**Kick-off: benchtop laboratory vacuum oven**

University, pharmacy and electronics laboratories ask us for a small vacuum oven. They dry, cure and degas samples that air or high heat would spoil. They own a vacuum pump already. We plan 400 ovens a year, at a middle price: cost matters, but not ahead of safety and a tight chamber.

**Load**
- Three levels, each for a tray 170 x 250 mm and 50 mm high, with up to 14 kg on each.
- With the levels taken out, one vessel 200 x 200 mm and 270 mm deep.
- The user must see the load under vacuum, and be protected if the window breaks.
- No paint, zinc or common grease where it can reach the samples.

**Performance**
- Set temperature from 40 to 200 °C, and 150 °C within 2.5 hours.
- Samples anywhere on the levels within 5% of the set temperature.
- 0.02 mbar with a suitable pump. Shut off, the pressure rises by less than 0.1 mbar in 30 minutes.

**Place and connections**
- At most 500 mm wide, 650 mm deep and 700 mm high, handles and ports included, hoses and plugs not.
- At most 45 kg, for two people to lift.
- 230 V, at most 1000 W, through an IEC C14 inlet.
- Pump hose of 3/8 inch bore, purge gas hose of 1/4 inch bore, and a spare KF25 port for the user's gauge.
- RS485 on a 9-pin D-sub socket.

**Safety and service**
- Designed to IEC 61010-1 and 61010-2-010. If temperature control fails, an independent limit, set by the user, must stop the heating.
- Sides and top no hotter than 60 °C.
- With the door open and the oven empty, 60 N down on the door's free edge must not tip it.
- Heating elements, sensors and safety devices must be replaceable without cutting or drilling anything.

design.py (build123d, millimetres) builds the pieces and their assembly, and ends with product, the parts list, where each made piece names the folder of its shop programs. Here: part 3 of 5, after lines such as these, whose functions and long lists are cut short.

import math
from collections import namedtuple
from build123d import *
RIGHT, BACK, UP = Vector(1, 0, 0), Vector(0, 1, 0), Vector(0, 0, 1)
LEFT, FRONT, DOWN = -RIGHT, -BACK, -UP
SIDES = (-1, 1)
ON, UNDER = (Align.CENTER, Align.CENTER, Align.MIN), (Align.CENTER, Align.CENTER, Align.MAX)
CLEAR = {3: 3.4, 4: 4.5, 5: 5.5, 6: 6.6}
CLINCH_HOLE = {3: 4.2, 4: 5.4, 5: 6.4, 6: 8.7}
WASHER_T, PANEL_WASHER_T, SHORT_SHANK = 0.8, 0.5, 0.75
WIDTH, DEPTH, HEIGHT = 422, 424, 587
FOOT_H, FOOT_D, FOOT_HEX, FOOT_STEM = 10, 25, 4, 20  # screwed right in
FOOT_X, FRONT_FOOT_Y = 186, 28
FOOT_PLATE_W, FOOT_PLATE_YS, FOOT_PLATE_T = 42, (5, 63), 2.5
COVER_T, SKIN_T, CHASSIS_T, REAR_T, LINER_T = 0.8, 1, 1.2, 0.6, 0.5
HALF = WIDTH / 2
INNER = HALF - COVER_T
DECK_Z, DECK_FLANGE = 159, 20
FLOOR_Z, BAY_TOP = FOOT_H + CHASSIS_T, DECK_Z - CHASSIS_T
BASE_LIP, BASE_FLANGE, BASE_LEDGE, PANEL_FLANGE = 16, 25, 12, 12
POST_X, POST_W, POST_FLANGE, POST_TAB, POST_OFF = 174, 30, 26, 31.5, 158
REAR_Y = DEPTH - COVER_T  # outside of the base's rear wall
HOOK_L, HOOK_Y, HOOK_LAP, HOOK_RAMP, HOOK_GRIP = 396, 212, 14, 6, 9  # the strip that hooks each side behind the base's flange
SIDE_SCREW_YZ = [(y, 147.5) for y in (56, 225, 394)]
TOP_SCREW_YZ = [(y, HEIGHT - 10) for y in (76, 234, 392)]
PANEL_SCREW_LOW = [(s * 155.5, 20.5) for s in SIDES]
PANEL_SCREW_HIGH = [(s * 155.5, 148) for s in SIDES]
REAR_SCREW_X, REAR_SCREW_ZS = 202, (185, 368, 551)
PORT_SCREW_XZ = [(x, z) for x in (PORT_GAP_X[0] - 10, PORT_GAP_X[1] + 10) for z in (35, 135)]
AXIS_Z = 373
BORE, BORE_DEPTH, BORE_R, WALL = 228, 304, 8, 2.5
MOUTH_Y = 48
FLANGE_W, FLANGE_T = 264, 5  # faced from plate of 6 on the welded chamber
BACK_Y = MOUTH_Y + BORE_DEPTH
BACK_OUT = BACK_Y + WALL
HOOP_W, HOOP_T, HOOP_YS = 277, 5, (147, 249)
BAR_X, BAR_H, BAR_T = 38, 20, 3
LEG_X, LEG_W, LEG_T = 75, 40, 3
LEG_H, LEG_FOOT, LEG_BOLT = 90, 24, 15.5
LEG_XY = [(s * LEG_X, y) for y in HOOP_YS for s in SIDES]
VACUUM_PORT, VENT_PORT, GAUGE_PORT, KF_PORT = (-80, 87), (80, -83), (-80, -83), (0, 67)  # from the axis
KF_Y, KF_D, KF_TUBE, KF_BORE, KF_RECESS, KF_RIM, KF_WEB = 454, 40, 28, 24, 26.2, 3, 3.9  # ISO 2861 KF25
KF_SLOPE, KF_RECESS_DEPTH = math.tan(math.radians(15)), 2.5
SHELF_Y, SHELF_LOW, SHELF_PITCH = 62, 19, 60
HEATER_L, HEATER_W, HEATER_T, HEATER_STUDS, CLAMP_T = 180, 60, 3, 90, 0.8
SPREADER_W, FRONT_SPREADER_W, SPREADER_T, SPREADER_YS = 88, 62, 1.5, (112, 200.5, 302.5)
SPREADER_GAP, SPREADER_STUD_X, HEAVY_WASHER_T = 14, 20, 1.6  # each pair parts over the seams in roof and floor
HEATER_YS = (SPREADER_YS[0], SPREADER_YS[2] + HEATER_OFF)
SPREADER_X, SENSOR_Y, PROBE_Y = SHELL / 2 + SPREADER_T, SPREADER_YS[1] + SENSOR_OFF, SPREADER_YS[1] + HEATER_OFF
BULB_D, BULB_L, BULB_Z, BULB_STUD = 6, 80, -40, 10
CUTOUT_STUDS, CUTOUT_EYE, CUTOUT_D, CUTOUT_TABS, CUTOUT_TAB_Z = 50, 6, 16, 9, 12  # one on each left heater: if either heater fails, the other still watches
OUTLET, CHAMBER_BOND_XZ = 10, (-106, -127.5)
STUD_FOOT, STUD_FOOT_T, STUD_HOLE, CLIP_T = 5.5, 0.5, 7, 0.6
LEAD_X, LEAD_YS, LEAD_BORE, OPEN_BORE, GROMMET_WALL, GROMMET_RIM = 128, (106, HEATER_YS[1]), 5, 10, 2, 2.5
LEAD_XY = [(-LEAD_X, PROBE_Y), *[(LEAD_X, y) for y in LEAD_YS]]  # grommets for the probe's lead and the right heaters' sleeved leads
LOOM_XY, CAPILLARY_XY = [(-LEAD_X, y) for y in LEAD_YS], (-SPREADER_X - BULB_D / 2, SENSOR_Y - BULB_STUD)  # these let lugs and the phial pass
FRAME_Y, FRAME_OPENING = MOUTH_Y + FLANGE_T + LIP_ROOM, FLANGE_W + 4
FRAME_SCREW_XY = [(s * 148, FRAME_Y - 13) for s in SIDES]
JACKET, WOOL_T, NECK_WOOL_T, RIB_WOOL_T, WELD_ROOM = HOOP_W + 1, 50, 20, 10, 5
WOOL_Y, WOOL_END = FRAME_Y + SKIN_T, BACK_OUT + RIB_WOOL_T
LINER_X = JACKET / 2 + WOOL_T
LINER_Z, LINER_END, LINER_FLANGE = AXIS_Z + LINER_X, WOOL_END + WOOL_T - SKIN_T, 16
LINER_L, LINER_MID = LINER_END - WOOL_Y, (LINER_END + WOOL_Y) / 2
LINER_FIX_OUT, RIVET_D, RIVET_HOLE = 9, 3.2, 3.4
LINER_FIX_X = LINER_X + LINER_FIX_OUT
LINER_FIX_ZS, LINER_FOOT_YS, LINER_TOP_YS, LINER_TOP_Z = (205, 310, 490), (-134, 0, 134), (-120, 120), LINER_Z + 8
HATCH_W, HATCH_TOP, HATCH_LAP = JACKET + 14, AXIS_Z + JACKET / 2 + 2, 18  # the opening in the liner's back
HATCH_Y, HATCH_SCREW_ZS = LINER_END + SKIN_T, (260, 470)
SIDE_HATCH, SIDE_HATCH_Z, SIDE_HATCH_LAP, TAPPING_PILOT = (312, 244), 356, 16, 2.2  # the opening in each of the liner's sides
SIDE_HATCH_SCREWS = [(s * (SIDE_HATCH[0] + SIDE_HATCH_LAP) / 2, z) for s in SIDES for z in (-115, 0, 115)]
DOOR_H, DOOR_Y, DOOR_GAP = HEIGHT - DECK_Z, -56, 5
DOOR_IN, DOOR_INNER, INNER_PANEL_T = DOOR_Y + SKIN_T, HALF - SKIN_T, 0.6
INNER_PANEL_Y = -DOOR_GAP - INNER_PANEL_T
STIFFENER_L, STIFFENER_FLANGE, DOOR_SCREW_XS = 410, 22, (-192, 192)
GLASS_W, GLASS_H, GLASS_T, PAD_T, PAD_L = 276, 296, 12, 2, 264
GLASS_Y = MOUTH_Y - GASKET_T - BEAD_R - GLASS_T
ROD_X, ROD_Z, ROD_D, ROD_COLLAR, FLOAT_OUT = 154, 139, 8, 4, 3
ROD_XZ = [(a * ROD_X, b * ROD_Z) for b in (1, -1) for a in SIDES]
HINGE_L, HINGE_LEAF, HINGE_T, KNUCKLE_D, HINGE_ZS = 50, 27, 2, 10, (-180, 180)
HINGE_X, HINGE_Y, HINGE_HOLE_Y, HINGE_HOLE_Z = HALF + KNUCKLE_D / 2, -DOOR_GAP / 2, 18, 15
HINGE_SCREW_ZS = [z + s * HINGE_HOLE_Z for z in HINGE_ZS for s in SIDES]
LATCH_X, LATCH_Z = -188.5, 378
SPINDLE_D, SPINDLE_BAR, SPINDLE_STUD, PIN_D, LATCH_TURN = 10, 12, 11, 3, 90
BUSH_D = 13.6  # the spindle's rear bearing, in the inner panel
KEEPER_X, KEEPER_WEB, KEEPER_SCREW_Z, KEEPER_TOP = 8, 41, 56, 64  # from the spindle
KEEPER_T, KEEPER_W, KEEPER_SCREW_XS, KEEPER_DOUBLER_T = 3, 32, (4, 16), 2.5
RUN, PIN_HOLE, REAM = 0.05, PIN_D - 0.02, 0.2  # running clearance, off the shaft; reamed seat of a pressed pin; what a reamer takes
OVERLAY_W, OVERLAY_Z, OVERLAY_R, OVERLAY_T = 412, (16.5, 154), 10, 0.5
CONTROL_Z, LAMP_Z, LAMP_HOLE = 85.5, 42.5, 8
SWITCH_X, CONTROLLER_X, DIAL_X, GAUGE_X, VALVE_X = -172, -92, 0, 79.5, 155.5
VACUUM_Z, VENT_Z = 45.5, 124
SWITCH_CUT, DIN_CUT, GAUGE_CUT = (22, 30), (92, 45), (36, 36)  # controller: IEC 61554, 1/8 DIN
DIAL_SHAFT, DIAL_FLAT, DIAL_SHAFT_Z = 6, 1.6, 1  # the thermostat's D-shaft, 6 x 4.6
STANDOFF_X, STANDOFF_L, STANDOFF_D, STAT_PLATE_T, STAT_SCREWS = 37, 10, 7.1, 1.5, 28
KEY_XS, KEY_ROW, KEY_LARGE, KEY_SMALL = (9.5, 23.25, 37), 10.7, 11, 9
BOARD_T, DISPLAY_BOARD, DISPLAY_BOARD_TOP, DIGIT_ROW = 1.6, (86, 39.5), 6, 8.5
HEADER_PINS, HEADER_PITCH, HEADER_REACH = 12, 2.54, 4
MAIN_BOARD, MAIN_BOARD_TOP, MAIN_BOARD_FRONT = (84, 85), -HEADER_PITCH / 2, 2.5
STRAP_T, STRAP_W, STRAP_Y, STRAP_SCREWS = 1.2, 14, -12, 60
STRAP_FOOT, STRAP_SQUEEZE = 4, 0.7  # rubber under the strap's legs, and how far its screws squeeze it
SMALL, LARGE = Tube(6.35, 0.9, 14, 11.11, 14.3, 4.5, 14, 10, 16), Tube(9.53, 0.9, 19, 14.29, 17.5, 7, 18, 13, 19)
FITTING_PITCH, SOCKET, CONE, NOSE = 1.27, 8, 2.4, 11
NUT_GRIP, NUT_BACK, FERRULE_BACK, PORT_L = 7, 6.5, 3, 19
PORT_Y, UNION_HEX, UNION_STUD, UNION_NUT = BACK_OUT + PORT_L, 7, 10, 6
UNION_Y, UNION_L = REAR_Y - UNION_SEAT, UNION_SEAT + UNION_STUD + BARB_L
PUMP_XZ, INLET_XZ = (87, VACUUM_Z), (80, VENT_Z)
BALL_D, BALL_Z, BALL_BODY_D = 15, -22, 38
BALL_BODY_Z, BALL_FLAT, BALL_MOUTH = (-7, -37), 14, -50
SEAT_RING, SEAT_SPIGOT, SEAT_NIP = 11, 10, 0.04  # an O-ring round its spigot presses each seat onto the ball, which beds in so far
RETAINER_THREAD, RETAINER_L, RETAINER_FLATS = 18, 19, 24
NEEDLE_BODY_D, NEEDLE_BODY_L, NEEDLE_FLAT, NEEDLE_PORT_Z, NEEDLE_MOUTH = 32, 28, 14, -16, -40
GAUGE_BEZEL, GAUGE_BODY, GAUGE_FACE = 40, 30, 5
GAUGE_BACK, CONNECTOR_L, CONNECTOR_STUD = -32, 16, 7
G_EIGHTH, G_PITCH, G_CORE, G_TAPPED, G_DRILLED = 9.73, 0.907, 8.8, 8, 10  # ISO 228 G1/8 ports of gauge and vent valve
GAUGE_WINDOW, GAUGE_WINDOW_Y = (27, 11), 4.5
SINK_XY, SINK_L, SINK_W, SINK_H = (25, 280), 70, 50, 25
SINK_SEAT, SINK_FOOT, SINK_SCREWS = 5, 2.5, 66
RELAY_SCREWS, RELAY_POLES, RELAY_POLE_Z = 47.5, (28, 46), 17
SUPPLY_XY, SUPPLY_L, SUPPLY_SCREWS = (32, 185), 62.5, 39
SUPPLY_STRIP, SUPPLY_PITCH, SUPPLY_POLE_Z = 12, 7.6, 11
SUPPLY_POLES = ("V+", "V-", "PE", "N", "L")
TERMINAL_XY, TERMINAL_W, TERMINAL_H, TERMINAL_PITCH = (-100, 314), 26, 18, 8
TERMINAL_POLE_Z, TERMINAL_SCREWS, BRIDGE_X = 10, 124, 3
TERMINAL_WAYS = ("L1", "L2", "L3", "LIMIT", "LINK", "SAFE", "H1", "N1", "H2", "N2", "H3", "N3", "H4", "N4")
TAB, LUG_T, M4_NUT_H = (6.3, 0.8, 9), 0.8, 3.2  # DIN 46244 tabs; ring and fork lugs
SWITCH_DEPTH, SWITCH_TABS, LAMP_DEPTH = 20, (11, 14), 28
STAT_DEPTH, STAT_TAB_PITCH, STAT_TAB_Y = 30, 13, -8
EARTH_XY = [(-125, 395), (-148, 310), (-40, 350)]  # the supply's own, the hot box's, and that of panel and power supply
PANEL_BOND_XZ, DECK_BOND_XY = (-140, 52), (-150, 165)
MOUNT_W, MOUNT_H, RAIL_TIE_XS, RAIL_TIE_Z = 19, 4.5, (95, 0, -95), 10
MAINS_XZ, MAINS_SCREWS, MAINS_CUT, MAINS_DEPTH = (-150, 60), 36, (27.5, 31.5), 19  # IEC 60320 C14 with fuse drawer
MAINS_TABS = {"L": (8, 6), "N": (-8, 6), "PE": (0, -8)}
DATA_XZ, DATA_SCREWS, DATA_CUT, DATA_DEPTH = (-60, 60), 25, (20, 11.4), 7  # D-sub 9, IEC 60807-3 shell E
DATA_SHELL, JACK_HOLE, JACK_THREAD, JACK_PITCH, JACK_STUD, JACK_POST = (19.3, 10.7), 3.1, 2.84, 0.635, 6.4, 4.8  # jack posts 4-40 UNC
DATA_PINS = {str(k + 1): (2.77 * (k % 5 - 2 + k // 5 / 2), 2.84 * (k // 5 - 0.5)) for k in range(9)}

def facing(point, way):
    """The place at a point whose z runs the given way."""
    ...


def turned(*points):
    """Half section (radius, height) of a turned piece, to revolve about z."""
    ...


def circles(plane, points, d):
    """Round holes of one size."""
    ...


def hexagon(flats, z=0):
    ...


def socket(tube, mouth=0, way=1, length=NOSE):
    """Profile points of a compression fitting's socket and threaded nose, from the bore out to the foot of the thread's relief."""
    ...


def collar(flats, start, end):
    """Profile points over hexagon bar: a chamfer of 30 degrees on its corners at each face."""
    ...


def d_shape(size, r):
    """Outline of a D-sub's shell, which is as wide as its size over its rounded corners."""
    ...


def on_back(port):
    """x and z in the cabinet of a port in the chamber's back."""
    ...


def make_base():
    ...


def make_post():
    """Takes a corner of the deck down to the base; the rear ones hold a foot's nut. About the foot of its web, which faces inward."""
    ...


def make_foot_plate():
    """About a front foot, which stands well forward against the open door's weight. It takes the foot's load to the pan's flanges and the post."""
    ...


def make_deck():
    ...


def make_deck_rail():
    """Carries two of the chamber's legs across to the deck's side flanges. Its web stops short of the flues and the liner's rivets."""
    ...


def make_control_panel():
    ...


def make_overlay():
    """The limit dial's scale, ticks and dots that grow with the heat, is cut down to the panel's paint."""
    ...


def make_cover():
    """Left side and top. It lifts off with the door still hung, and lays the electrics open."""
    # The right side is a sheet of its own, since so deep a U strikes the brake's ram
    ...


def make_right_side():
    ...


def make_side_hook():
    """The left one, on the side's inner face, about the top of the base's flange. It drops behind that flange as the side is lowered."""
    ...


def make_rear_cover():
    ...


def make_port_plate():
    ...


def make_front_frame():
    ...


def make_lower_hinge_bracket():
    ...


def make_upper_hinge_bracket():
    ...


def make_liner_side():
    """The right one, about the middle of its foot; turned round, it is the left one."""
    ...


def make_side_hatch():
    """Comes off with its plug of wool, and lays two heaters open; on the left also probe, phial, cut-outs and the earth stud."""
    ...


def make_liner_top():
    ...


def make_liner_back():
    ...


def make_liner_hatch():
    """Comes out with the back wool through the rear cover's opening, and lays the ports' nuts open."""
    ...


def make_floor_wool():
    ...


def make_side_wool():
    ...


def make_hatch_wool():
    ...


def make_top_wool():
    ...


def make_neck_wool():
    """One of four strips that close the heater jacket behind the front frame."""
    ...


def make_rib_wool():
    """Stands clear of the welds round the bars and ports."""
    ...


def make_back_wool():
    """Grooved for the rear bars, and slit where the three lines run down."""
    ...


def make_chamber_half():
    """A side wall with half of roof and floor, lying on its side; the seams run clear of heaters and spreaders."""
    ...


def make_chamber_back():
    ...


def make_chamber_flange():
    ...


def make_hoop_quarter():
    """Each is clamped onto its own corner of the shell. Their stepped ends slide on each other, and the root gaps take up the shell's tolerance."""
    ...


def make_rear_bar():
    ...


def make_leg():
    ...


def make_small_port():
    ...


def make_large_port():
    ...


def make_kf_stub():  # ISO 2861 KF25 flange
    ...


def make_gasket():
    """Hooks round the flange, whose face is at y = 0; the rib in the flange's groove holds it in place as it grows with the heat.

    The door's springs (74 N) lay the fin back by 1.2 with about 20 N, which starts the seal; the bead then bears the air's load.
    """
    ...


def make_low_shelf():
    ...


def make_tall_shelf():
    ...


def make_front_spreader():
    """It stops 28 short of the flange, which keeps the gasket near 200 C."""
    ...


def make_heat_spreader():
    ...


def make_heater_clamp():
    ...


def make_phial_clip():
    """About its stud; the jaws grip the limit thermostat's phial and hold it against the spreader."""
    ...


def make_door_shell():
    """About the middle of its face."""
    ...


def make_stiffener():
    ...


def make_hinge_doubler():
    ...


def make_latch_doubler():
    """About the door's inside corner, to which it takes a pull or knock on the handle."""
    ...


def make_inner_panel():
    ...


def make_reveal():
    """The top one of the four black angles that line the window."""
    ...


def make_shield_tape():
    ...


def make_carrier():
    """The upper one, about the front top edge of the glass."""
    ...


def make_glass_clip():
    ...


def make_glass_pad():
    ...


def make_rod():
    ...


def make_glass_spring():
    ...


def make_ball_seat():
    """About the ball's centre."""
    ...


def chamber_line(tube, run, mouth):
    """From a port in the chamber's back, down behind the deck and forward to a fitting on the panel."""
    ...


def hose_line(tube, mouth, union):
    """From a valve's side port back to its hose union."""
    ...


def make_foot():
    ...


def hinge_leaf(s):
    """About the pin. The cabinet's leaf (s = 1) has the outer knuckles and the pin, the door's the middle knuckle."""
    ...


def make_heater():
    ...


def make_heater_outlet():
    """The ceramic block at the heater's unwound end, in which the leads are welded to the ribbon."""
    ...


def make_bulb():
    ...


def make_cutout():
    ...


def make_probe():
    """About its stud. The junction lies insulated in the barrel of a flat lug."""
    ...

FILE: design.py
def make_grommet(bore):
    r = bore / 2 + GROMMET_WALL
    rim, top = r + GROMMET_RIM, CHASSIS_T + GROMMET_WALL
    with BuildPart() as part:
        revolve(turned((bore / 2, -2.5), (r - 0.5, -2.5), (r + 1, 0), (r, 0), (r, CHASSIS_T), (rim, CHASSIS_T), (rim, top), (bore / 2, top)))
    return part.part


def make_spindle_bush():
    """Its flange lies on the inner panel at z = 0, and its barb snaps through."""
    bore, r = SPINDLE_BAR / 2 + RUN, BUSH_D / 2
    with BuildPart() as part:
        revolve(turned((bore, -3), (r - 0.1, -3), (r + 0.4, -INNER_PANEL_T), (r, -INNER_PANEL_T), (r, 0), (r + 2, 0), (r + 2, 1), (bore, 1)))
    return part.part


def make_strap_foot():
    """About the end of the strap's leg, which its lips grip."""
    with BuildPart() as part:
        with Locations((0, 0, STRAP_FOOT)):
            Box(STRAP_T + 2, STRAP_W, STRAP_FOOT + 6, align=UNDER)
        Box(STRAP_T - 0.3, STRAP_W, 6, align=UNDER, mode=Mode.SUBTRACT)
    return part.part


def make_kf_ring():
    web = KF_WEB / 2
    with BuildPart() as part:
        revolve(turned((12, -web - 2), (13, -web - 2), (13, -web), (14, -web), (14, web), (13, web), (13, web + 2), (12, web + 2)))
    return part.part


def make_kf_blank():
    rim = KF_D / 2
    with BuildPart() as part:
        revolve(turned((0, KF_RECESS_DEPTH), (KF_RECESS / 2, KF_RECESS_DEPTH), (KF_RECESS / 2, 0), (rim, 0), (rim, KF_RIM), (rim - 2 / KF_SLOPE, KF_RIM + 2), (0, KF_RIM + 2)))
    return part.part


def make_kf_jaw():
    """Half of the hinged clamp: an eye for the hinge pin at -x, a lug for the bolt at +x."""
    flank = KF_WEB / 2 + KF_RIM
    mouth, root = flank + 4 * KF_SLOPE, flank - 2.2 * KF_SLOPE
    with BuildPart() as part:
        with BuildSketch():
            Circle(27)
            with Locations((29, 5)):
                Rectangle(22, 10)
            split(bisect_by=Plane.XZ.offset(-1), keep=Keep.BOTTOM)
        extrude(amount=8, both=True)
        with BuildSketch():
            SlotCenterPoint((-27, 5), (-32, 0), 9)
            with Locations((-32, 0)):
                Circle(2, mode=Mode.SUBTRACT)
        extrude(amount=8)
        revolve(turned((0, -8), (16, -8), (16, -mouth), (22.2, -root), (22.2, root), (16, mouth), (16, 8), (0, 8)), mode=Mode.SUBTRACT)
        extrude(circles(Plane.XZ, [(34, 0)], CLEAR[5]), -12, mode=Mode.SUBTRACT)
    return part.part


def snap_wings(span, wide):
    """Sprung wings that catch behind the control panel, across y."""
    catch = -OVERLAY_T - CHASSIS_T
    with BuildPart() as part:
        with BuildSketch(Plane.YZ):
            Polygon((-span / 2 + 0.2, catch - 5), (span / 2 - 0.2, catch - 5), (span / 2 + 0.5, catch), (-span / 2 - 0.5, catch), align=None)
        extrude(amount=wide / 2, both=True)
    return part.part


def make_switch_body():
    with BuildPart() as part:
        Box(27, 32, 2, align=ON)
        chamfer(part.edges().group_by(Axis.Z)[-1], 1)
        Box(SWITCH_CUT[0] - 0.2, SWITCH_CUT[1] - 0.2, SWITCH_DEPTH, align=UNDER)
        add(snap_wings(SWITCH_CUT[1], 12))
        with Locations((0, 0, -7)):
            Box(18.2, 26.2, 10, align=ON, mode=Mode.SUBTRACT)
        with Locations((0, 0, -SWITCH_DEPTH)), GridLocations(*SWITCH_TABS, 2, 2):
            Box(*TAB, align=UNDER)
        extrude(circles(Plane.YZ, [(0, -1)], 3.1), 10.2, both=True, mode=Mode.SUBTRACT)
    return part.part


def make_rocker():
    """About its pivot."""
    with BuildPart() as part:
        with BuildSketch(Plane.YZ):
            Circle(12.8)
            with Locations((0, 2)):
                Rectangle(30, 8, mode=Mode.INTERSECT)
            with Locations((0, 44.2)):
                Circle(40, mode=Mode.SUBTRACT)
        extrude(amount=8.8, both=True)
        Cylinder(1.5, 20.3, rotation=(0, 90, 0))
    return part.part


def make_lamp():
    r, catch = LAMP_HOLE / 2 - 0.05, -OVERLAY_T - CHASSIS_T
    with BuildPart() as part:
        revolve(turned((0, -LAMP_DEPTH), (r, -LAMP_DEPTH), (r, catch - 4), (r + 0.45, catch), (r, catch), (r, 0), (5.25, 0), (5.25, 4.5), (0, 4.5)))
        fillet(part.edges().group_by(Axis.Z)[-1], 3.5)
    return part.part


def make_thermostat():
    """Its mounting face is at z = 0."""
    with BuildPart() as part:
        Box(42, 36, STAT_DEPTH, align=UNDER)
        fillet(part.edges().filter_by(Axis.Z), 3)
        Hole(DIAL_SHAFT / 2, 10)
        with GridLocations(STAT_SCREWS, 0, 2, 1):
            Hole(2, 7)
        with Locations((0, STAT_TAB_Y, -STAT_DEPTH)), GridLocations(STAT_TAB_PITCH, 0, 3, 1):
            Box(*TAB, align=UNDER)
    return part.part


def make_thermostat_shaft():
    with BuildPart() as part:
        extrude(circles(Plane.XY.offset(DIAL_SHAFT_Z), [(0, 0)], DIAL_SHAFT - RUN), -DIAL_SHAFT_Z - STANDOFF_L - STAT_PLATE_T - 10)
        with Locations((-DIAL_FLAT, 0, DIAL_SHAFT_Z)):
            Box(DIAL_SHAFT, DIAL_SHAFT, 9, align=(Align.MAX, Align.CENTER, Align.MAX), mode=Mode.SUBTRACT)
    return part.part


def make_gauge():
    with BuildPart() as part:
        with BuildSketch(Plane.XY.offset(GAUGE_FACE)):
            RectangleRounded(GAUGE_BODY, GAUGE_BODY, 1)
        extrude(amount=-30)
        extrude(hexagon(14, GAUGE_BACK), 8)
        extrude(circles(Plane.XY.offset(GAUGE_BACK), [(0, 0)], G_EIGHTH), 8, mode=Mode.SUBTRACT)
        with Locations((0, GAUGE_WINDOW_Y, GAUGE_FACE)):
            Box(*GAUGE_WINDOW, 1, align=UNDER, mode=Mode.SUBTRACT)
        with BuildSketch(Plane.XY.offset(GAUGE_FACE)):
            with Locations((0, -9)), GridLocations(9, 0, 3, 1):
                SlotOverall(6.5, 4.5)
        extrude(amount=1)
    return part.part


def make_gauge_display():
    with BuildPart() as part:
        Box(*GAUGE_WINDOW, 1, align=UNDER)
    return part.part


def make_gauge_bezel():
    with BuildPart() as part:
        Box(GAUGE_BEZEL, GAUGE_BEZEL, 4, align=ON)
        chamfer(part.edges().group_by(Axis.Z)[-1], 0.8)
        Box(GAUGE_CUT[0] - 0.2, GAUGE_CUT[1] - 0.2, 9, align=UNDER)
        add(snap_wings(GAUGE_CUT[1], 14))
        with BuildSketch():
            RectangleRounded(GAUGE_BODY, GAUGE_BODY, 1)
        extrude(amount=10, both=True, mode=Mode.SUBTRACT)
    return part.part


def make_connector():
    """G1/8 to 1/4 inch tube; its mouth is at z = 0."""
    seat, tip = -CONNECTOR_L, -CONNECTOR_L - CONNECTOR_STUD
    with BuildPart() as part:
        revolve(turned(*socket(SMALL), *collar(14, -NOSE, seat), (G_EIGHTH / 2, seat), (G_EIGHTH / 2, tip), (SMALL.bore / 2, tip)))
        extrude(hexagon(14), 2 * seat, both=True, mode=Mode.INTERSECT)
    return part.part


def make_key(d):
    with BuildPart() as part:
        revolve(turned((0, 3), (1.7, 3), (1.7, 6), (d / 2, 6), (d / 2, 11.5), (0, 11.5)))
        fillet(part.edges().group_by(Axis.Z)[-1], 1.2)
        Box(6, 6, 3.6, align=ON)
    return part.part


def make_header():
    """From the display board's back; its pins turn down to the main board."""
    with BuildPart() as part:
        Box(HEADER_PINS * HEADER_PITCH, HEADER_PITCH, HEADER_PITCH, align=UNDER)
        with GridLocations(HEADER_PITCH, 0, HEADER_PINS, 1):
            Box(0.64, 0.64, HEADER_REACH + 0.32, align=UNDER)
            with Locations((0, MAIN_BOARD_TOP / 2, -HEADER_REACH)):
                Box(0.64, -MAIN_BOARD_TOP, 0.64)
    return part.part


def make_relay():
    with BuildPart() as part:
        Box(45, 58, 23, align=ON)
        with Locations((0, 0, 3)), GridLocations(0, 54, 1, 2):
            Box(11, 18, 20, align=ON, mode=Mode.SUBTRACT)
        with GridLocations(0, RELAY_SCREWS, 1, 2):
            Hole(CLEAR[4] / 2)
        with Locations((0, 0, RELAY_POLE_Z)), GridLocations(*RELAY_POLES, 2, 2):
            Box(12, 12, 6, align=ON, mode=Mode.SUBTRACT)
            Cylinder(2, LUG_T, align=ON)
            with Locations((0, 0, LUG_T)):
                Cylinder(3.5, 2.6, align=ON)
    return part.part


def make_supply():
    with BuildPart() as part:
        Box(SUPPLY_L, 51, 28, align=ON)
        with Locations((-(SUPPLY_L + SUPPLY_STRIP) / 2, 0, 17)):
            Box(SUPPLY_STRIP, 40, 13, align=UNDER)
            with GridLocations(0, SUPPLY_PITCH, 1, len(SUPPLY_POLES)):
                Hole(2.6, 2)
        with Locations((0, 0, 28)), GridLocations(7, 0, 7, 1):
            Box(3, 38, 2, mode=Mode.SUBTRACT)
        extrude(circles(Plane.XY, [(s * SUPPLY_SCREWS / 2, 0) for s in SIDES], 3), 6, mode=Mode.SUBTRACT)
    return part.part


def make_terminal_block():
    """Each way has a spring clamp on both sides and two sockets for bridges on top."""
    with BuildPart() as part:
        Box(TERMINAL_W, TERMINAL_SCREWS + 10, 5, align=ON)
        Box(TERMINAL_W, len(TERMINAL_WAYS) * TERMINAL_PITCH, TERMINAL_H, align=ON)
        with Locations((0, 0, TERMINAL_H)):
            with GridLocations(2 * BRIDGE_X, TERMINAL_PITCH, 2, len(TERMINAL_WAYS)):
                Box(0.96, 4, 7, align=UNDER, mode=Mode.SUBTRACT)
            with GridLocations(TERMINAL_W - 7, TERMINAL_PITCH, 2, len(TERMINAL_WAYS)):
                Box(3, 4, 2, align=UNDER, mode=Mode.SUBTRACT)
        with GridLocations(0, TERMINAL_SCREWS, 1, 2):
            Hole(CLEAR[4] / 2)
    return part.part


def make_bridge(poles, pitch):
    with BuildPart() as part:
        Box(3, (poles - 1) * pitch + 6, 4, align=ON)
        with GridLocations(0, pitch, 1, poles):
            Box(1, 4, 7, align=UNDER)
    return part.part


def make_tie_mount():
    with BuildPart() as part:
        with BuildSketch():
            RectangleRounded(MOUNT_W, MOUNT_W, 2)
        extrude(amount=1.8)
        Box(8, 8, MOUNT_H, align=ON)
        with Locations(Pos(0, 0, 1.8), Pos(0, 0, 1.8) * Rot(0, 0, 90)):
            Box(8, 4, 1.5, align=ON, mode=Mode.SUBTRACT)
    return part.part


def make_mains_inlet():
    """z runs out of the rear wall, y down."""
    with BuildPart() as part:
        with BuildSketch():
            RectangleRounded(MAINS_CUT[0] + 3, MAINS_CUT[1] + 3, 3)
            SlotOverall(MAINS_SCREWS + 9, 12)
        extrude(amount=3)
        with BuildSketch():
            RectangleRounded(MAINS_CUT[0] - 0.4, MAINS_CUT[1] - 0.4, 2)
        extrude(amount=-MAINS_DEPTH)
        with GridLocations(MAINS_SCREWS, 0, 2, 1):
            Hole(CLEAR[3] / 2)
        with BuildSketch(Plane.XY.offset(3)):
            Polygon((-12.2, 3), (-12.2, -8.5), (-7.5, -13.3), (7.5, -13.3), (12.2, -8.5), (12.2, 3), align=None)
        extrude(amount=-17, mode=Mode.SUBTRACT)
        with Locations((-7, -3), (7, -3), (0, -7)):
            Box(2, 4, 15, align=UNDER)
        with Locations(*[(x, y, -MAINS_DEPTH) for x, y in MAINS_TABS.values()]):
            Box(*TAB, align=UNDER)
        with Locations((0, 10, 3)):  # fuse drawer
            Box(24, 9, 1, align=ON)
    return part.part


def make_data_socket():
    with BuildPart() as part:
        with BuildSketch():
            RectangleRounded(31, 12.5, 1)
            with GridLocations(DATA_SCREWS, 0, 2, 1):
                Circle(JACK_HOLE / 2, mode=Mode.SUBTRACT)
        extrude(amount=1)
        extrude(d_shape((16.3, 7.9), 2.4), DATA_DEPTH)
        extrude(d_shape(DATA_SHELL, 2.7), -DATA_DEPTH)
        extrude(circles(Plane.XY.offset(DATA_DEPTH), DATA_PINS.values(), 1.1), -5, mode=Mode.SUBTRACT)
    return part.part


def make_jack_post():
    with BuildPart() as part:
        extrude(hexagon(JACK_POST), JACK_POST)
        Cylinder(JACK_THREAD / 2, JACK_STUD, align=UNDER)
        extrude(circles(Plane.XY.offset(1), [(0, 0)], JACK_THREAD), JACK_POST, mode=Mode.SUBTRACT)
    return part.part


def make_tube_nut(tube):
    """About the mouth of its fitting."""
    with BuildPart() as part:
        extrude(hexagon(tube.flats, -NUT_GRIP), NUT_GRIP + NUT_BACK - 2)
        Cylinder(tube.flats / 2 - 0.5, NUT_BACK, align=ON)
        Hole(tube.d / 2 + 0.1)
        extrude(circles(Plane.XY.offset(-NUT_GRIP), [(0, 0)], tube.thread), NUT_GRIP + FERRULE_BACK, mode=Mode.SUBTRACT)
    return part.part


def make_ferrule(tube):
    r = tube.d / 2
    with BuildPart() as part:
        revolve(turned((r, -CONE), (r + 0.05, -CONE), (r + 0.95, 0), (r + 1.3, 1), (r + 1.3, FERRULE_BACK), (r, FERRULE_BACK)))
    return part.part


# ---- Standard parts

def make_button_screw(d, length):  # ISO 7380
    with BuildPart() as part:
        with BuildSketch(Plane.XZ):
            with BuildLine():
                Polyline((0.39 * d, 0.55 * d), (0, 0.55 * d), (0, -length), (d / 2, -length), (d / 2, 0), (0.95 * d, 0), (0.95 * d, 0.08 * d))
                RadiusArc((0.39 * d, 0.55 * d), (0.95 * d, 0.08 * d), 1.1 * d)
            make_face()
        revolve(axis=Axis.Z)
        extrude(hexagon(0.62 * d, 0.2 * d), d, mode=Mode.SUBTRACT)
    return part.part


def make_tapping_screw(d, length):
    with BuildPart() as part:
        revolve(turned((0, -length), (0.1 * d, -length), (d / 2, 0.8 * d - length), (d / 2, 0), (0.95 * d, 0), (0.95 * d, 0.48 * d), (0.62 * d, 0.83 * d), (0, 0.83 * d)))
        with Locations(Pos(0, 0, 0.83 * d), Pos(0, 0, 0.83 * d) * Rot(0, 0, 90)):
            Box(d, 0.22 * d, 0.8 * d, mode=Mode.SUBTRACT)
    return part.part


def make_hex_bolt(d, length, flats, head):  # ISO 4017
    with BuildPart() as part:
        extrude(hexagon(flats), head)
        Cylinder(d / 2, length, align=UNDER)
    return part.part


def make_set_screw(d, length):  # ISO 4026
    with BuildPart() as part:
        Cylinder(d / 2, length, align=UNDER)
        extrude(hexagon(d / 2), -d / 2, mode=Mode.SUBTRACT)
    return part.part


def make_nut(d, flats, high, lock=0):
    with BuildPart() as part:
        extrude(hexagon(flats), high)
        if lock:
            Cylinder(0.45 * flats, high + lock, align=ON)
        Hole(d / 2)
    return part.part


def make_wing_nut():  # DIN 315 M5
    with BuildPart() as part:
        Cone(5, 4, 6.5, align=ON)
        with BuildSketch(Plane.XZ):
            Polygon((-4, 2.4), (4, 2.4), (12.5, 9), (12.5, 11.5), (8.5, 13), (3.5, 6.5), (-3.5, 6.5), (-8.5, 13), (-12.5, 11.5), (-12.5, 9), align=None)
        extrude(amount=1, both=True)
        Hole(2.5)
    return part.part


def make_clinch_nut(d, shank=0.9):
    body, high = {3: (6.3, 1.5), 4: (7.9, 2), 5: (8.7, 2), 6: (11, 4)}[d]
    with BuildPart() as part:
        Cylinder(body / 2, high, align=ON)
        Cylinder(CLINCH_HOLE[d] / 2, shank, align=UNDER)
        Hole(d / 2)
    return part.part


def make_ring(bore, outside, high):
    """Washers and standoffs."""
    with BuildPart() as part:
        Cylinder(outside / 2, high, align=ON)
        Hole(bore / 2)
    return part.part


def make_lock_washer():  # DIN 6798 A M4
    with BuildPart() as part:
        Cylinder(4, WASHER_T, align=ON)
        Hole(2.15)
        with PolarLocations(4, 10):
            Box(2, 0.6, WASHER_T, align=ON, mode=Mode.SUBTRACT)
    return part.part


def make_pin(d, length):
    """Dowels and studs."""
    with BuildPart() as part:
        Cylinder(d / 2, length, align=ON)
    return part.part


def make_weld_stud(length):  # ISO 13918 PT M4
    with BuildPart() as part:
        Cylinder(2, length, align=ON)
        Cylinder(STUD_FOOT / 2, STUD_FOOT_T, align=ON)
    return part.part


def make_blind_rivet(grip):  # ISO 15983, as set
    r = RIVET_D / 2
    with BuildPart() as part:
        revolve(turned((1, -6), (r, -6), (1.35 * r, -grip - 1.5), (1.35 * r, -grip), (r, -grip), (r, 0), (RIVET_D, 0), (RIVET_D, 0.3), (r, 1), (1, 1)))
    return part.part


def make_o_ring(bore, cord):
    with BuildPart() as part:
        Torus((bore + cord) / 2, cord / 2)
    return part.part


# ---- Hole patterns that two pieces share

POST_XY, DECK_SCREW_XY = ([(a * x, LINER_MID + b * POST_OFF) for a in SIDES for b in SIDES] for x in (POST_X, LINER_FIX_X))
FOOT_XY = [(s * FOOT_X, y) for s in SIDES for y in (FRONT_FOOT_Y, LINER_MID + POST_OFF)]
REAR_SCREW_XZ = [(s * REAR_SCREW_X, z) for s in SIDES for z in REAR_SCREW_ZS]
LINER_FIX_XZ = [(s * LINER_FIX_X, z) for s in SIDES for z in LINER_FIX_ZS]
HATCH_SCREW_XZ = [(s * (HATCH_W + HATCH_LAP) / 2, z) for s in SIDES for z in HATCH_SCREW_ZS]

LINER_FOOT_XY = [(s * LINER_FIX_X, LINER_MID + y) for s in SIDES for y in LINER_FOOT_YS]
LEG_BOLT_XY = [(x, y - LEG_BOLT) for x, y in LEG_XY]
HINGE_SCREW_YZ = [(HINGE_Y + HINGE_HOLE_Y, AXIS_Z + z) for z in HINGE_SCREW_ZS]
DOOR_SCREW_XZ = [(x, s * ROD_Z) for s in (1, -1) for x in DOOR_SCREW_XS]
KEEPER_SCREW_XZ = [(LATCH_X + x, LATCH_Z + KEEPER_SCREW_Z) for x in KEEPER_SCREW_XS]
STANDOFF_XZ = [(DIAL_X + s * STANDOFF_X, CONTROL_Z) for s in SIDES]
STRAP_SCREW_XY = [(s * STRAP_SCREWS / 2, STRAP_Y) for s in SIDES]
SINK_SCREW_XY = [(SINK_XY[0], SINK_XY[1] + s * SINK_SCREWS / 2) for s in SIDES]
SUPPLY_SCREW_XY = [(SUPPLY_XY[0] + s * SUPPLY_SCREWS / 2, SUPPLY_XY[1]) for s in SIDES]
TERMINAL_SCREW_XY = [(TERMINAL_XY[0], TERMINAL_XY[1] + s * TERMINAL_SCREWS / 2) for s in SIDES]
MAINS_SCREW_XZ = [(MAINS_XZ[0] + s * MAINS_SCREWS / 2, MAINS_XZ[1]) for s in SIDES]
DATA_SCREW_XZ = [(DATA_XZ[0] + s * DATA_SCREWS / 2, DATA_XZ[1]) for s in SIDES]
VACUUM_RUN = on_back(VACUUM_PORT), (VALVE_X, VACUUM_Z)
VENT_RUN = on_back(VENT_PORT), (VALVE_X, VENT_Z)
GAUGE_RUN = on_back(GAUGE_PORT), (GAUGE_X, CONTROL_Z)

# ---- Places

CABINET, AXIS = Location(), Pos(0, 0, AXIS_Z)
HALF_TURNS, QUARTER_TURNS = [Rot(0, a, 0) for a in (0, 180)], [Rot(0, a, 0) for a in (0, 90, 180, 270)]
LATCH = facing((LATCH_X, DOOR_Y, LATCH_Z), FRONT)
SWITCH, CONTROLLER, GAUGE = (facing((x, -OVERLAY_T, CONTROL_Z), FRONT) for x in (SWITCH_X, CONTROLLER_X, GAUGE_X))
DIAL = facing((DIAL_X, 0, CONTROL_Z), FRONT)
BALL_VALVE, NEEDLE_VALVE = (facing((VALVE_X, CHASSIS_T, z), FRONT) for z in (VACUUM_Z, VENT_Z))
OVER, TO_LEFT, TO_RIGHT, TO_FLOOR = Rot(180, 0, 0), Rot(0, -90, 0), Rot(0, 90, 0), Rot(90, 0, 0)
RETAINER = BALL_VALVE * Pos(-BALL_FLAT, 0, BALL_Z) * TO_LEFT
BALL_REAR, BALL_SIDE = BALL_VALVE * Pos(0, 0, BALL_MOUTH) * OVER, RETAINER * Pos(0, 0, RETAINER_L)
NEEDLE_REAR, NEEDLE_SIDE = NEEDLE_VALVE * Pos(0, 0, NEEDLE_MOUTH) * OVER, NEEDLE_VALVE * Pos(-NEEDLE_FLAT - CONNECTOR_L, 0, NEEDLE_PORT_Z) * TO_LEFT
GAUGE_REAR = GAUGE * Pos(0, 0, GAUGE_BACK - CONNECTOR_L) * OVER
AT_VACUUM, AT_VENT, AT_GAUGE = (AXIS * facing((x, PORT_Y, z), BACK) for x, z in (VACUUM_PORT, VENT_PORT, GAUGE_PORT))
AT_PUMP, AT_INLET = (facing((x, UNION_Y, z), FRONT) for x, z in (PUMP_XZ, INLET_XZ))
VACUUM_LINE, PUMP_LINE = chamber_line(LARGE, VACUUM_RUN, BALL_REAR), hose_line(LARGE, BALL_SIDE, PUMP_XZ)
VENT_LINE, INLET_LINE = chamber_line(SMALL, VENT_RUN, NEEDLE_REAR), hose_line(SMALL, NEEDLE_SIDE, INLET_XZ)
GAUGE_LINE = chamber_line(SMALL, GAUGE_RUN, GAUGE_REAR)
LARGE_MOUTHS = [AT_VACUUM, BALL_REAR, BALL_SIDE, AT_PUMP]
SMALL_MOUTHS = [AT_VENT, NEEDLE_REAR, AT_GAUGE, GAUGE_REAR, NEEDLE_SIDE, AT_INLET]
KF = AXIS * facing((KF_PORT[0], KF_Y, KF_PORT[1]), BACK)
KF_SEAL = KF * Pos(0, 0, KF_WEB / 2)
CHAMBER_FLOOR = AXIS_Z - BORE / 2
HEATERS = [Location(Plane((s * SPREADER_X, y, AXIS_Z), x_dir=DOWN, z_dir=RIGHT * s)) for s in SIDES for y in HEATER_YS]
HEATER_STUD_AT = [place * Pos(s * HEATER_STUDS / 2, 0) for place in HEATERS for s in SIDES]
SENSOR_STUD_AT = [Location(Plane((-SPREADER_X, y, AXIS_Z + z), x_dir=DOWN, z_dir=LEFT)) for y, z in ((SENSOR_Y, BULB_Z), (PROBE_Y, -HEATER_STUDS / 2))]
CUTOUTS = [facing((-SPREADER_X - HEATER_T - CLAMP_T, y, AXIS_Z), LEFT) for y in HEATER_YS]
CUTOUT_STUD_AT = [place * Pos(0, s * CUTOUT_STUDS / 2) for place in CUTOUTS for s in SIDES]
CUTOUT_POLES = Pos(0, (CUTOUT_D + 1) / 2, CUTOUT_TAB_Z) * TO_FLOOR
SPREADER_STUD_AT = [*[facing((a * SPREADER_STUD_X, y, AXIS_Z + b * SPREADER_X), UP * b) for b in SIDES for a in SIDES for y in SPREADER_YS],
                    *[facing((a * SPREADER_X, PROBE_Y, AXIS_Z + b * HEATER_STUDS / 2), RIGHT * a) for a, b in ((-1, 1), (1, -1), (1, 1))]]
CHAMBER_BOND = AXIS * facing((CHAMBER_BOND_XZ[0], HOOP_YS[0], CHAMBER_BOND_XZ[1]), FRONT)
WELD_STUD_AT = [*[place * Pos(0, 0, -SPREADER_T) for place in HEATER_STUD_AT + SENSOR_STUD_AT + SPREADER_STUD_AT], CHAMBER_BOND]
EARTHS = [*[Pos(x, y, FLOOR_Z) for x, y in EARTH_XY], facing((PANEL_BOND_XZ[0], CHASSIS_T, PANEL_BOND_XZ[1]), BACK), facing((*DECK_BOND_XY, BAY_TOP), DOWN)]
LUG_SEATS = [place * Pos(0, 0, STUD_FOOT_T + M4_NUT_H) for place in (*EARTHS, CHAMBER_BOND)]
SINK, SUPPLY, TERMINALS = Pos(*SINK_XY, FLOOR_Z) * Rot(0, 0, 90), Pos(*SUPPLY_XY, FLOOR_Z), Pos(*TERMINAL_XY, FLOOR_Z)
RELAY, THERMOSTAT = SINK * Pos(0, 0, SINK_H), DIAL * Pos(0, 0, -STANDOFF_L - STAT_PLATE_T)
GREEN_LAMP, RED_LAMP = (facing((x, -OVERLAY_T, LAMP_Z), FRONT) for x in (CONTROLLER_X, DIAL_X))
MAINS_INLET, DATA_SOCKET = (facing((x, REAR_Y, z), BACK) for x, z in (MAINS_XZ, DATA_XZ))
RODS = [AXIS * facing((x, -DOOR_GAP, z), BACK) for x, z in ROD_XZ]
GLASS_EDGES = [AXIS * turn * Pos(0, GLASS_Y, GLASS_H / 2) for turn in HALF_TURNS]
SIDE_HATCHES = [facing((s * (LINER_X + LINER_T), LINER_MID, SIDE_HATCH_Z), RIGHT * s) for s in SIDES]
HINGES = [Pos(HINGE_X, HINGE_Y, AXIS_Z + z) for z in HINGE_ZS]
KEYS = [[CONTROLLER * Pos(x, s * KEY_ROW, DISPLAY_BOARD_TOP) for s in (1, -1)] for x in KEY_XS]


def along_run(run):
    """The plane of a line that runs down behind the chamber."""
    (x0, z0), (x1, z1) = run
    way = Vector(x1 - x0, 0, z1 - z0)
    return Location(Plane((x0, 0, z0), x_dir=way, z_dir=way.cross(BACK)))


if __name__ == "__main__":
    m3x5, m3x6, m3x10, m4x6, m4x8, m4x10 = (make_button_screw(*size) for size in ((3, 5), (3, 6), (3, 10), (4, 6), (4, 8), (4, 10)))
    clinch, cover_nut = {d: make_clinch_nut(d) for d in CLINCH_HOLE}, make_clinch_nut(4, SHORT_SHANK)
    board_screw, strap_screw, strap_foot, seat_ring = make_tapping_screw(2.2, 8), make_tapping_screw(2.9, 9.5), make_strap_foot(), make_o_ring(SEAT_RING, 1.5)
    deck_rivet, frame_rivet, liner_rivet = (make_blind_rivet(t + LINER_T) for t in (CHASSIS_T, SKIN_T, LINER_T))
    deck_bolt, floor_stud, earth_stud, lock_washer = make_hex_bolt(4, 8, 7, 2.8), make_pin(4, 12), make_weld_stud(12), make_lock_washer()
    tie_mount, long_bridge = make_tie_mount(), make_bridge(4, 2 * TERMINAL_PITCH)
    m4_washer, post, deck_rail, glass_clip = make_ring(4.3, 9, WASHER_T), make_post(), make_deck_rail(), make_glass_clip()
    m3_nut, m4_nut, m5_lock_nut, m5_washer = make_nut(3, 5.5, 2.4), make_nut(4, 7, M4_NUT_H), make_nut(5, 8, 4, 1), make_ring(5.3, 10, 1)
    weld_stud, standoff, leg_bolt = make_weld_stud(10), make_ring(4, STANDOFF_D, STANDOFF_L), make_hex_bolt(5, 10, 8, 3.5)
    lead_grommet, open_grommet, heater_outlet = make_grommet(LEAD_BORE), make_grommet(OPEN_BORE), make_heater_outlet()
    foot, lamp, large_key, small_key = make_foot(), make_lamp(), make_key(KEY_LARGE), make_key(KEY_SMALL)
    liner_side, chamber_half, hoop_quarter, rear_bar, leg, small_port = make_liner_side(), make_chamber_half(), make_hoop_quarter(), make_rear_bar(), make_leg(), make_small_port()
    heater, heater_clamp, tall_shelf, kf_jaw, ball_seat = make_heater(), make_heater_clamp(), make_tall_shelf(), make_kf_jaw(), make_ball_seat()
    stiffener, doubler, reveal, carrier, glass_pad = make_stiffener(), make_hinge_doubler(), make_reveal(), make_carrier(), make_glass_pad()
    rod, glass_spring, fixed_leaf, door_leaf = make_rod(), make_glass_spring(), hinge_leaf(1), hinge_leaf(-1)
    large_nut, small_nut, large_ferrule, small_ferrule = make_tube_nut(LARGE), make_tube_nut(SMALL), make_ferrule(LARGE), make_ferrule(SMALL)
    heat_spreader, heavy_washer, side_hatch, side_hatch_screw = make_heat_spreader(), make_ring(4.3, 12, HEAVY_WASHER_T), make_side_hatch(), make_tapping_screw(2.9, 6.5)
    front_spreader, cutout, cutout_stud, foot_plate, side_hook = make_front_spreader(), make_cutout(), make_weld_stud(8), make_foot_plate(), make_side_hook()
    connector, jack_post, jack_nut = make_connector(), make_jack_post(), make_nut(JACK_THREAD, JACK_POST, 1.6)
    wool = {"Floor wool": make_floor_wool(), "Side wool": make_side_wool(), "Hatch wool": make_hatch_wool(), "Top wool": make_top_wool(),
            "Neck wool": make_neck_wool(), "Rib wool": make_rib_wool(), "Back wool": make_back_wool()}

    assembly = Compound(children=[
        CABINET * make_base(),  # Base-1
        *[Pos(x, y, FLOOR_Z) * Rot(0, 0, 180 * (x < 0)) * post for x, y in POST_XY],  # Post
        *[Pos(s * FOOT_X, FRONT_FOOT_Y, FLOOR_Z) * foot_plate for s in SIDES],  # Foot plate
        CABINET * make_deck(),  # Deck-1
        *[Pos(0, y - LEG_BOLT, BAY_TOP) * deck_rail for y in HOOP_YS],  # Deck rail
        CABINET * make_control_panel(),  # Control panel-1
        CABINET * make_overlay(),  # Overlay-1
        CABINET * make_cover(),  # Cover-1
        CABINET * make_right_side(),  # Right side-1
        *[Pos(s * INNER, HOOK_Y, FOOT_H + BASE_FLANGE) * Rot(0, 0, 90 + 90 * s) * side_hook for s in SIDES],  # Side hook
        CABINET * make_rear_cover(),  # Rear cover-1
        CABINET * make_port_plate(),  # Port plate-1
        CABINET * make_front_frame(),  # Front frame-1
        CABINET * make_lower_hinge_bracket(),  # Lower hinge bracket-1
        CABINET * make_upper_hinge_bracket(),  # Upper hinge bracket-1
        *[Pos(s * LINER_X, LINER_MID, DECK_Z) * Rot(0, 0, 90 - 90 * s) * liner_side for s in SIDES],  # Liner side
        Pos(0, LINER_MID, LINER_Z) * make_liner_top(),  # Liner top-1
        CABINET * make_liner_back(),  # Liner back-1
        CABINET * make_liner_hatch(),  # Liner hatch-1
        *[place * side_hatch for place in SIDE_HATCHES],  # Side hatch
        *[place * Pos(y, z, LINER_T) * side_hatch_screw for place in SIDE_HATCHES for y, z in SIDE_HATCH_SCREWS],  # Side hatch screw
        *[Pos(x, y) * foot for x, y in FOOT_XY],  # Foot
        *[Pos(x, y, FLOOR_Z + t) * clinch[6] for (x, y), t in zip(FOOT_XY, 2 * (FOOT_PLATE_T, CHASSIS_T))],  # Foot nut
        *[facing((x, -OVERLAY_T, z), FRONT) * m3x6 for x, z in PANEL_SCREW_LOW + PANEL_SCREW_HIGH],  # Panel screw
        *[facing((x, 2 * CHASSIS_T, z), BACK) * clinch[3] for x, z in PANEL_SCREW_LOW + PANEL_SCREW_HIGH],  # Panel nut
        *[facing((x, y, z), way) * m4x6 for x, way in ((-HALF, LEFT), (HALF + WASHER_T, RIGHT)) for y, z in SIDE_SCREW_YZ],  # Side screw
        *[facing((HALF, y, z), RIGHT) * lock_washer for y, z in SIDE_SCREW_YZ],  # Side washer
        *[facing((s * (INNER - CHASSIS_T), y, z), LEFT * s) * clinch[4] for s in SIDES for y, z in SIDE_SCREW_YZ],  # Side nut
        *[facing((HALF + WASHER_T, y, z), RIGHT) * m4x6 for y, z in TOP_SCREW_YZ],  # Top screw
        *[facing((HALF, y, z), RIGHT) * lock_washer for y, z in TOP_SCREW_YZ],  # Top washer
        *[facing((INNER - COVER_T, y, z), LEFT) * cover_nut for y, z in TOP_SCREW_YZ],  # Top nut
        *[Pos(x, y, DECK_Z + LINER_T) * deck_bolt for x, y in DECK_SCREW_XY],  # Deck screw
        *[facing((x, y, BAY_TOP - CHASSIS_T), DOWN) * clinch[4] for x, y in DECK_SCREW_XY],  # Deck nut
        *[Pos(x, y, DECK_Z + SKIN_T) * m4x6 for x, y in FRAME_SCREW_XY],  # Frame screw
        *[facing((x, y, BAY_TOP), DOWN) * clinch[4] for x, y in FRAME_SCREW_XY],  # Frame nut
        *[facing((x, DEPTH + REAR_T + WASHER_T, z), BACK) * m4x6 for x, z in REAR_SCREW_XZ],  # Rear screw
        *[facing((x, DEPTH + REAR_T, z), BACK) * lock_washer for x, z in REAR_SCREW_XZ],  # Rear washer
        *[facing((x, REAR_Y, z), FRONT) * cover_nut for x, z in REAR_SCREW_XZ],  # Rear nut
        *[facing((x, REAR_Y + CHASSIS_T + WASHER_T, z), BACK) * m4x6 for x, z in PORT_SCREW_XZ],  # Port plate screw
        *[facing((x, REAR_Y + CHASSIS_T, z), BACK) * lock_washer for x, z in PORT_SCREW_XZ],  # Port plate washer
        *[facing((x, REAR_Y - CHASSIS_T, z), FRONT) * clinch[4] for x, z in PORT_SCREW_XZ],  # Port plate nut
        *[facing((x, y, BAY_TOP), DOWN) * deck_rivet for x, y in LINER_FOOT_XY],  # Deck rivet
        *[facing((x, y, z), way) * frame_rivet for y, way in ((FRAME_Y, FRONT), (HATCH_Y, BACK)) for x, z in LINER_FIX_XZ],  # Frame rivet
        *[facing((s * (LINER_X + LINER_T), LINER_MID + y, LINER_TOP_Z), RIGHT * s) * liner_rivet for s in SIDES for y in LINER_TOP_YS],  # Liner rivet
        *[facing((x, HATCH_Y + LINER_T, z), BACK) * m3x6 for x, z in HATCH_SCREW_XZ],  # Hatch screw
        *[facing((x, LINER_END, z), FRONT) * clinch[3] for x, z in HATCH_SCREW_XZ],  # Hatch nut
        Pos(0, 0, DECK_Z) * wool["Floor wool"],  # Floor wool-1
        *[Pos(s * (LINER_X - WOOL_T / 2), WOOL_Y, LINER_Z) * wool["Side wool"] for s in SIDES],  # Side wool
        *[Pos(s * (LINER_X - WOOL_T / 2), LINER_MID, SIDE_HATCH_Z) * wool["Hatch wool"] for s in SIDES],  # Hatch wool
        Pos(0, WOOL_Y, LINER_Z) * wool["Top wool"],  # Top wool-1
        *[AXIS * turn * Pos(0, WOOL_Y) * wool["Neck wool"] for turn in QUARTER_TURNS],  # Neck wool
        AXIS * Pos(0, BACK_OUT) * wool["Rib wool"],  # Rib wool-1
        Pos(0, WOOL_END) * wool["Back wool"],  # Back wool-1

        *[AXIS * turn * Pos(0, MOUTH_Y + FLANGE_T) * chamber_half for turn in QUARTER_TURNS[1::2]],  # Chamber half
        AXIS * Pos(0, BACK_Y) * make_chamber_back(),  # Chamber back-1
        AXIS * Pos(0, MOUTH_Y) * make_chamber_flange(),  # Chamber flange-1
        *[AXIS * turn * Pos(0, y) * hoop_quarter for y in HOOP_YS for turn in QUARTER_TURNS],  # Hoop quarter
        *[AXIS * Pos(s * BAR_X, BACK_OUT) * rear_bar for s in SIDES],  # Rear bar
        *[Pos(x, y, DECK_Z) * leg for x, y in LEG_XY],  # Leg
        *[Pos(x, y, DECK_Z + LEG_T) * clinch[5] for x, y in LEG_BOLT_XY],  # Leg nut
        *[facing((x, y, BAY_TOP - CHASSIS_T), DOWN) * m5_washer for x, y in LEG_BOLT_XY],  # Leg washer
        *[facing((x, y, BAY_TOP - CHASSIS_T - 1), DOWN) * leg_bolt for x, y in LEG_BOLT_XY],  # Leg bolt
        AT_VACUUM * make_large_port(),  # Large port-1
        *[place * small_port for place in (AT_VENT, AT_GAUGE)],  # Small port
        KF * make_kf_stub(),  # KF stub-1
        KF_SEAL * make_kf_ring(),  # KF ring-1
        KF_SEAL * make_o_ring(28, 5),  # KF O-ring-1
        KF * Pos(0, 0, KF_WEB) * make_kf_blank(),  # KF blank-1
        *[KF_SEAL * Rot(a, 0, 0) * kf_jaw for a in (0, 180)],  # KF jaw
        KF_SEAL * Pos(-32, 0, -8) * make_pin(4, 16),  # KF pin-1
        KF_SEAL * Pos(34, 10) * Rot(-90, 0, 0) * make_hex_bolt(5, 30, 8, 3.5),  # KF bolt-1
        KF_SEAL * Pos(34, -10) * TO_FLOOR * Rot(0, 0, 90) * make_wing_nut(),  # KF wing nut-1
        AXIS * Pos(0, MOUTH_Y) * make_gasket(),  # Gasket-1
        Pos(0, SHELF_Y, CHAMBER_FLOOR) * make_low_shelf(),  # Low shelf-1
        *[Pos(0, SHELF_Y, CHAMBER_FLOOR + SHELF_LOW + k * SHELF_PITCH) * tall_shelf for k in range(2)],  # Tall shelf

        *[AXIS * turn * Pos(0, SPREADER_YS[0]) * front_spreader for turn in HALF_TURNS[::-1]],  # Front spreader
        *[AXIS * turn * Pos(0, y) * heat_spreader for turn in HALF_TURNS[::-1] for y in SPREADER_YS[1:]],  # Heat spreader
        *[place * heater for place in HEATERS],  # Heater
        *[place * Pos((HEATER_L + OUTLET) / 2, 0) * heater_outlet for place in HEATERS],  # Heater outlet
        *[place * Pos(0, 0, HEATER_T) * heater_clamp for place in HEATERS],  # Heater clamp
        *[place * weld_stud for place in WELD_STUD_AT],  # Weld stud
        *[place * Pos(0, 0, HEATER_T + CLAMP_T) * lock_washer for place in HEATER_STUD_AT],  # Heater washer
        *[place * Pos(0, 0, HEATER_T + CLAMP_T + WASHER_T) * m4_nut for place in HEATER_STUD_AT],  # Heater nut
        *[place * heavy_washer for place in SPREADER_STUD_AT],  # Spreader washer
        *[place * Pos(0, 0, HEAVY_WASHER_T) * m4_nut for place in SPREADER_STUD_AT],  # Spreader nut
        SENSOR_STUD_AT[0] * Pos(0, BULB_STUD, BULB_D / 2) * make_bulb(),  # Limit phial-1
        SENSOR_STUD_AT[0] * make_phial_clip(),  # Phial clip-1
        SENSOR_STUD_AT[1] * make_probe(),  # Probe-1
        *[place * cutout_stud for place in CUTOUT_STUD_AT],  # Cutout stud
        *[place * cutout for place in CUTOUTS],  # Thermal cutout
        *[place * Pos(0, 0, CLIP_T) * m4_washer for place in SENSOR_STUD_AT],  # Sensor washer
        *[place * Pos(0, 0, CLIP_T + WASHER_T) * m4_nut for place in SENSOR_STUD_AT],  # Sensor nut
        *[place * Pos(0, 0, CLIP_T) * heavy_washer for place in CUTOUT_STUD_AT],  # Cutout washer
        *[place * Pos(0, 0, CLIP_T + HEAVY_WASHER_T) * m4_nut for place in CUTOUT_STUD_AT],  # Cutout nut
        *[Pos(x, y, BAY_TOP) * lead_grommet for x, y in LEAD_XY],  # Lead grommet
        *[Pos(x, y, BAY_TOP) * open_grommet for x, y in (*LOOM_XY, CAPILLARY_XY)],  # Open grommet

        AXIS * Pos(0, DOOR_Y) * make_door_shell(),  # Door shell-1
        *[AXIS * turn * Pos(0, DOOR_IN, ROD_Z) * stiffener for turn in HALF_TURNS],  # Stiffener
        *[AXIS * Pos(DOOR_INNER, DOOR_IN, z) * doubler for z in HINGE_ZS],  # Hinge doubler
        Pos(-DOOR_INNER, DOOR_IN, LATCH_Z) * make_latch_doubler(),  # Latch doubler-1
        AXIS * Pos(0, -DOOR_GAP) * make_inner_panel(),  # Inner panel-1
        *[AXIS * turn * Pos(0, INNER_PANEL_Y) * reveal for turn in QUARTER_TURNS],  # Reveal
        AXIS * facing((0, DOOR_IN, 0), BACK) * make_shield_tape(),  # Shield tape-1
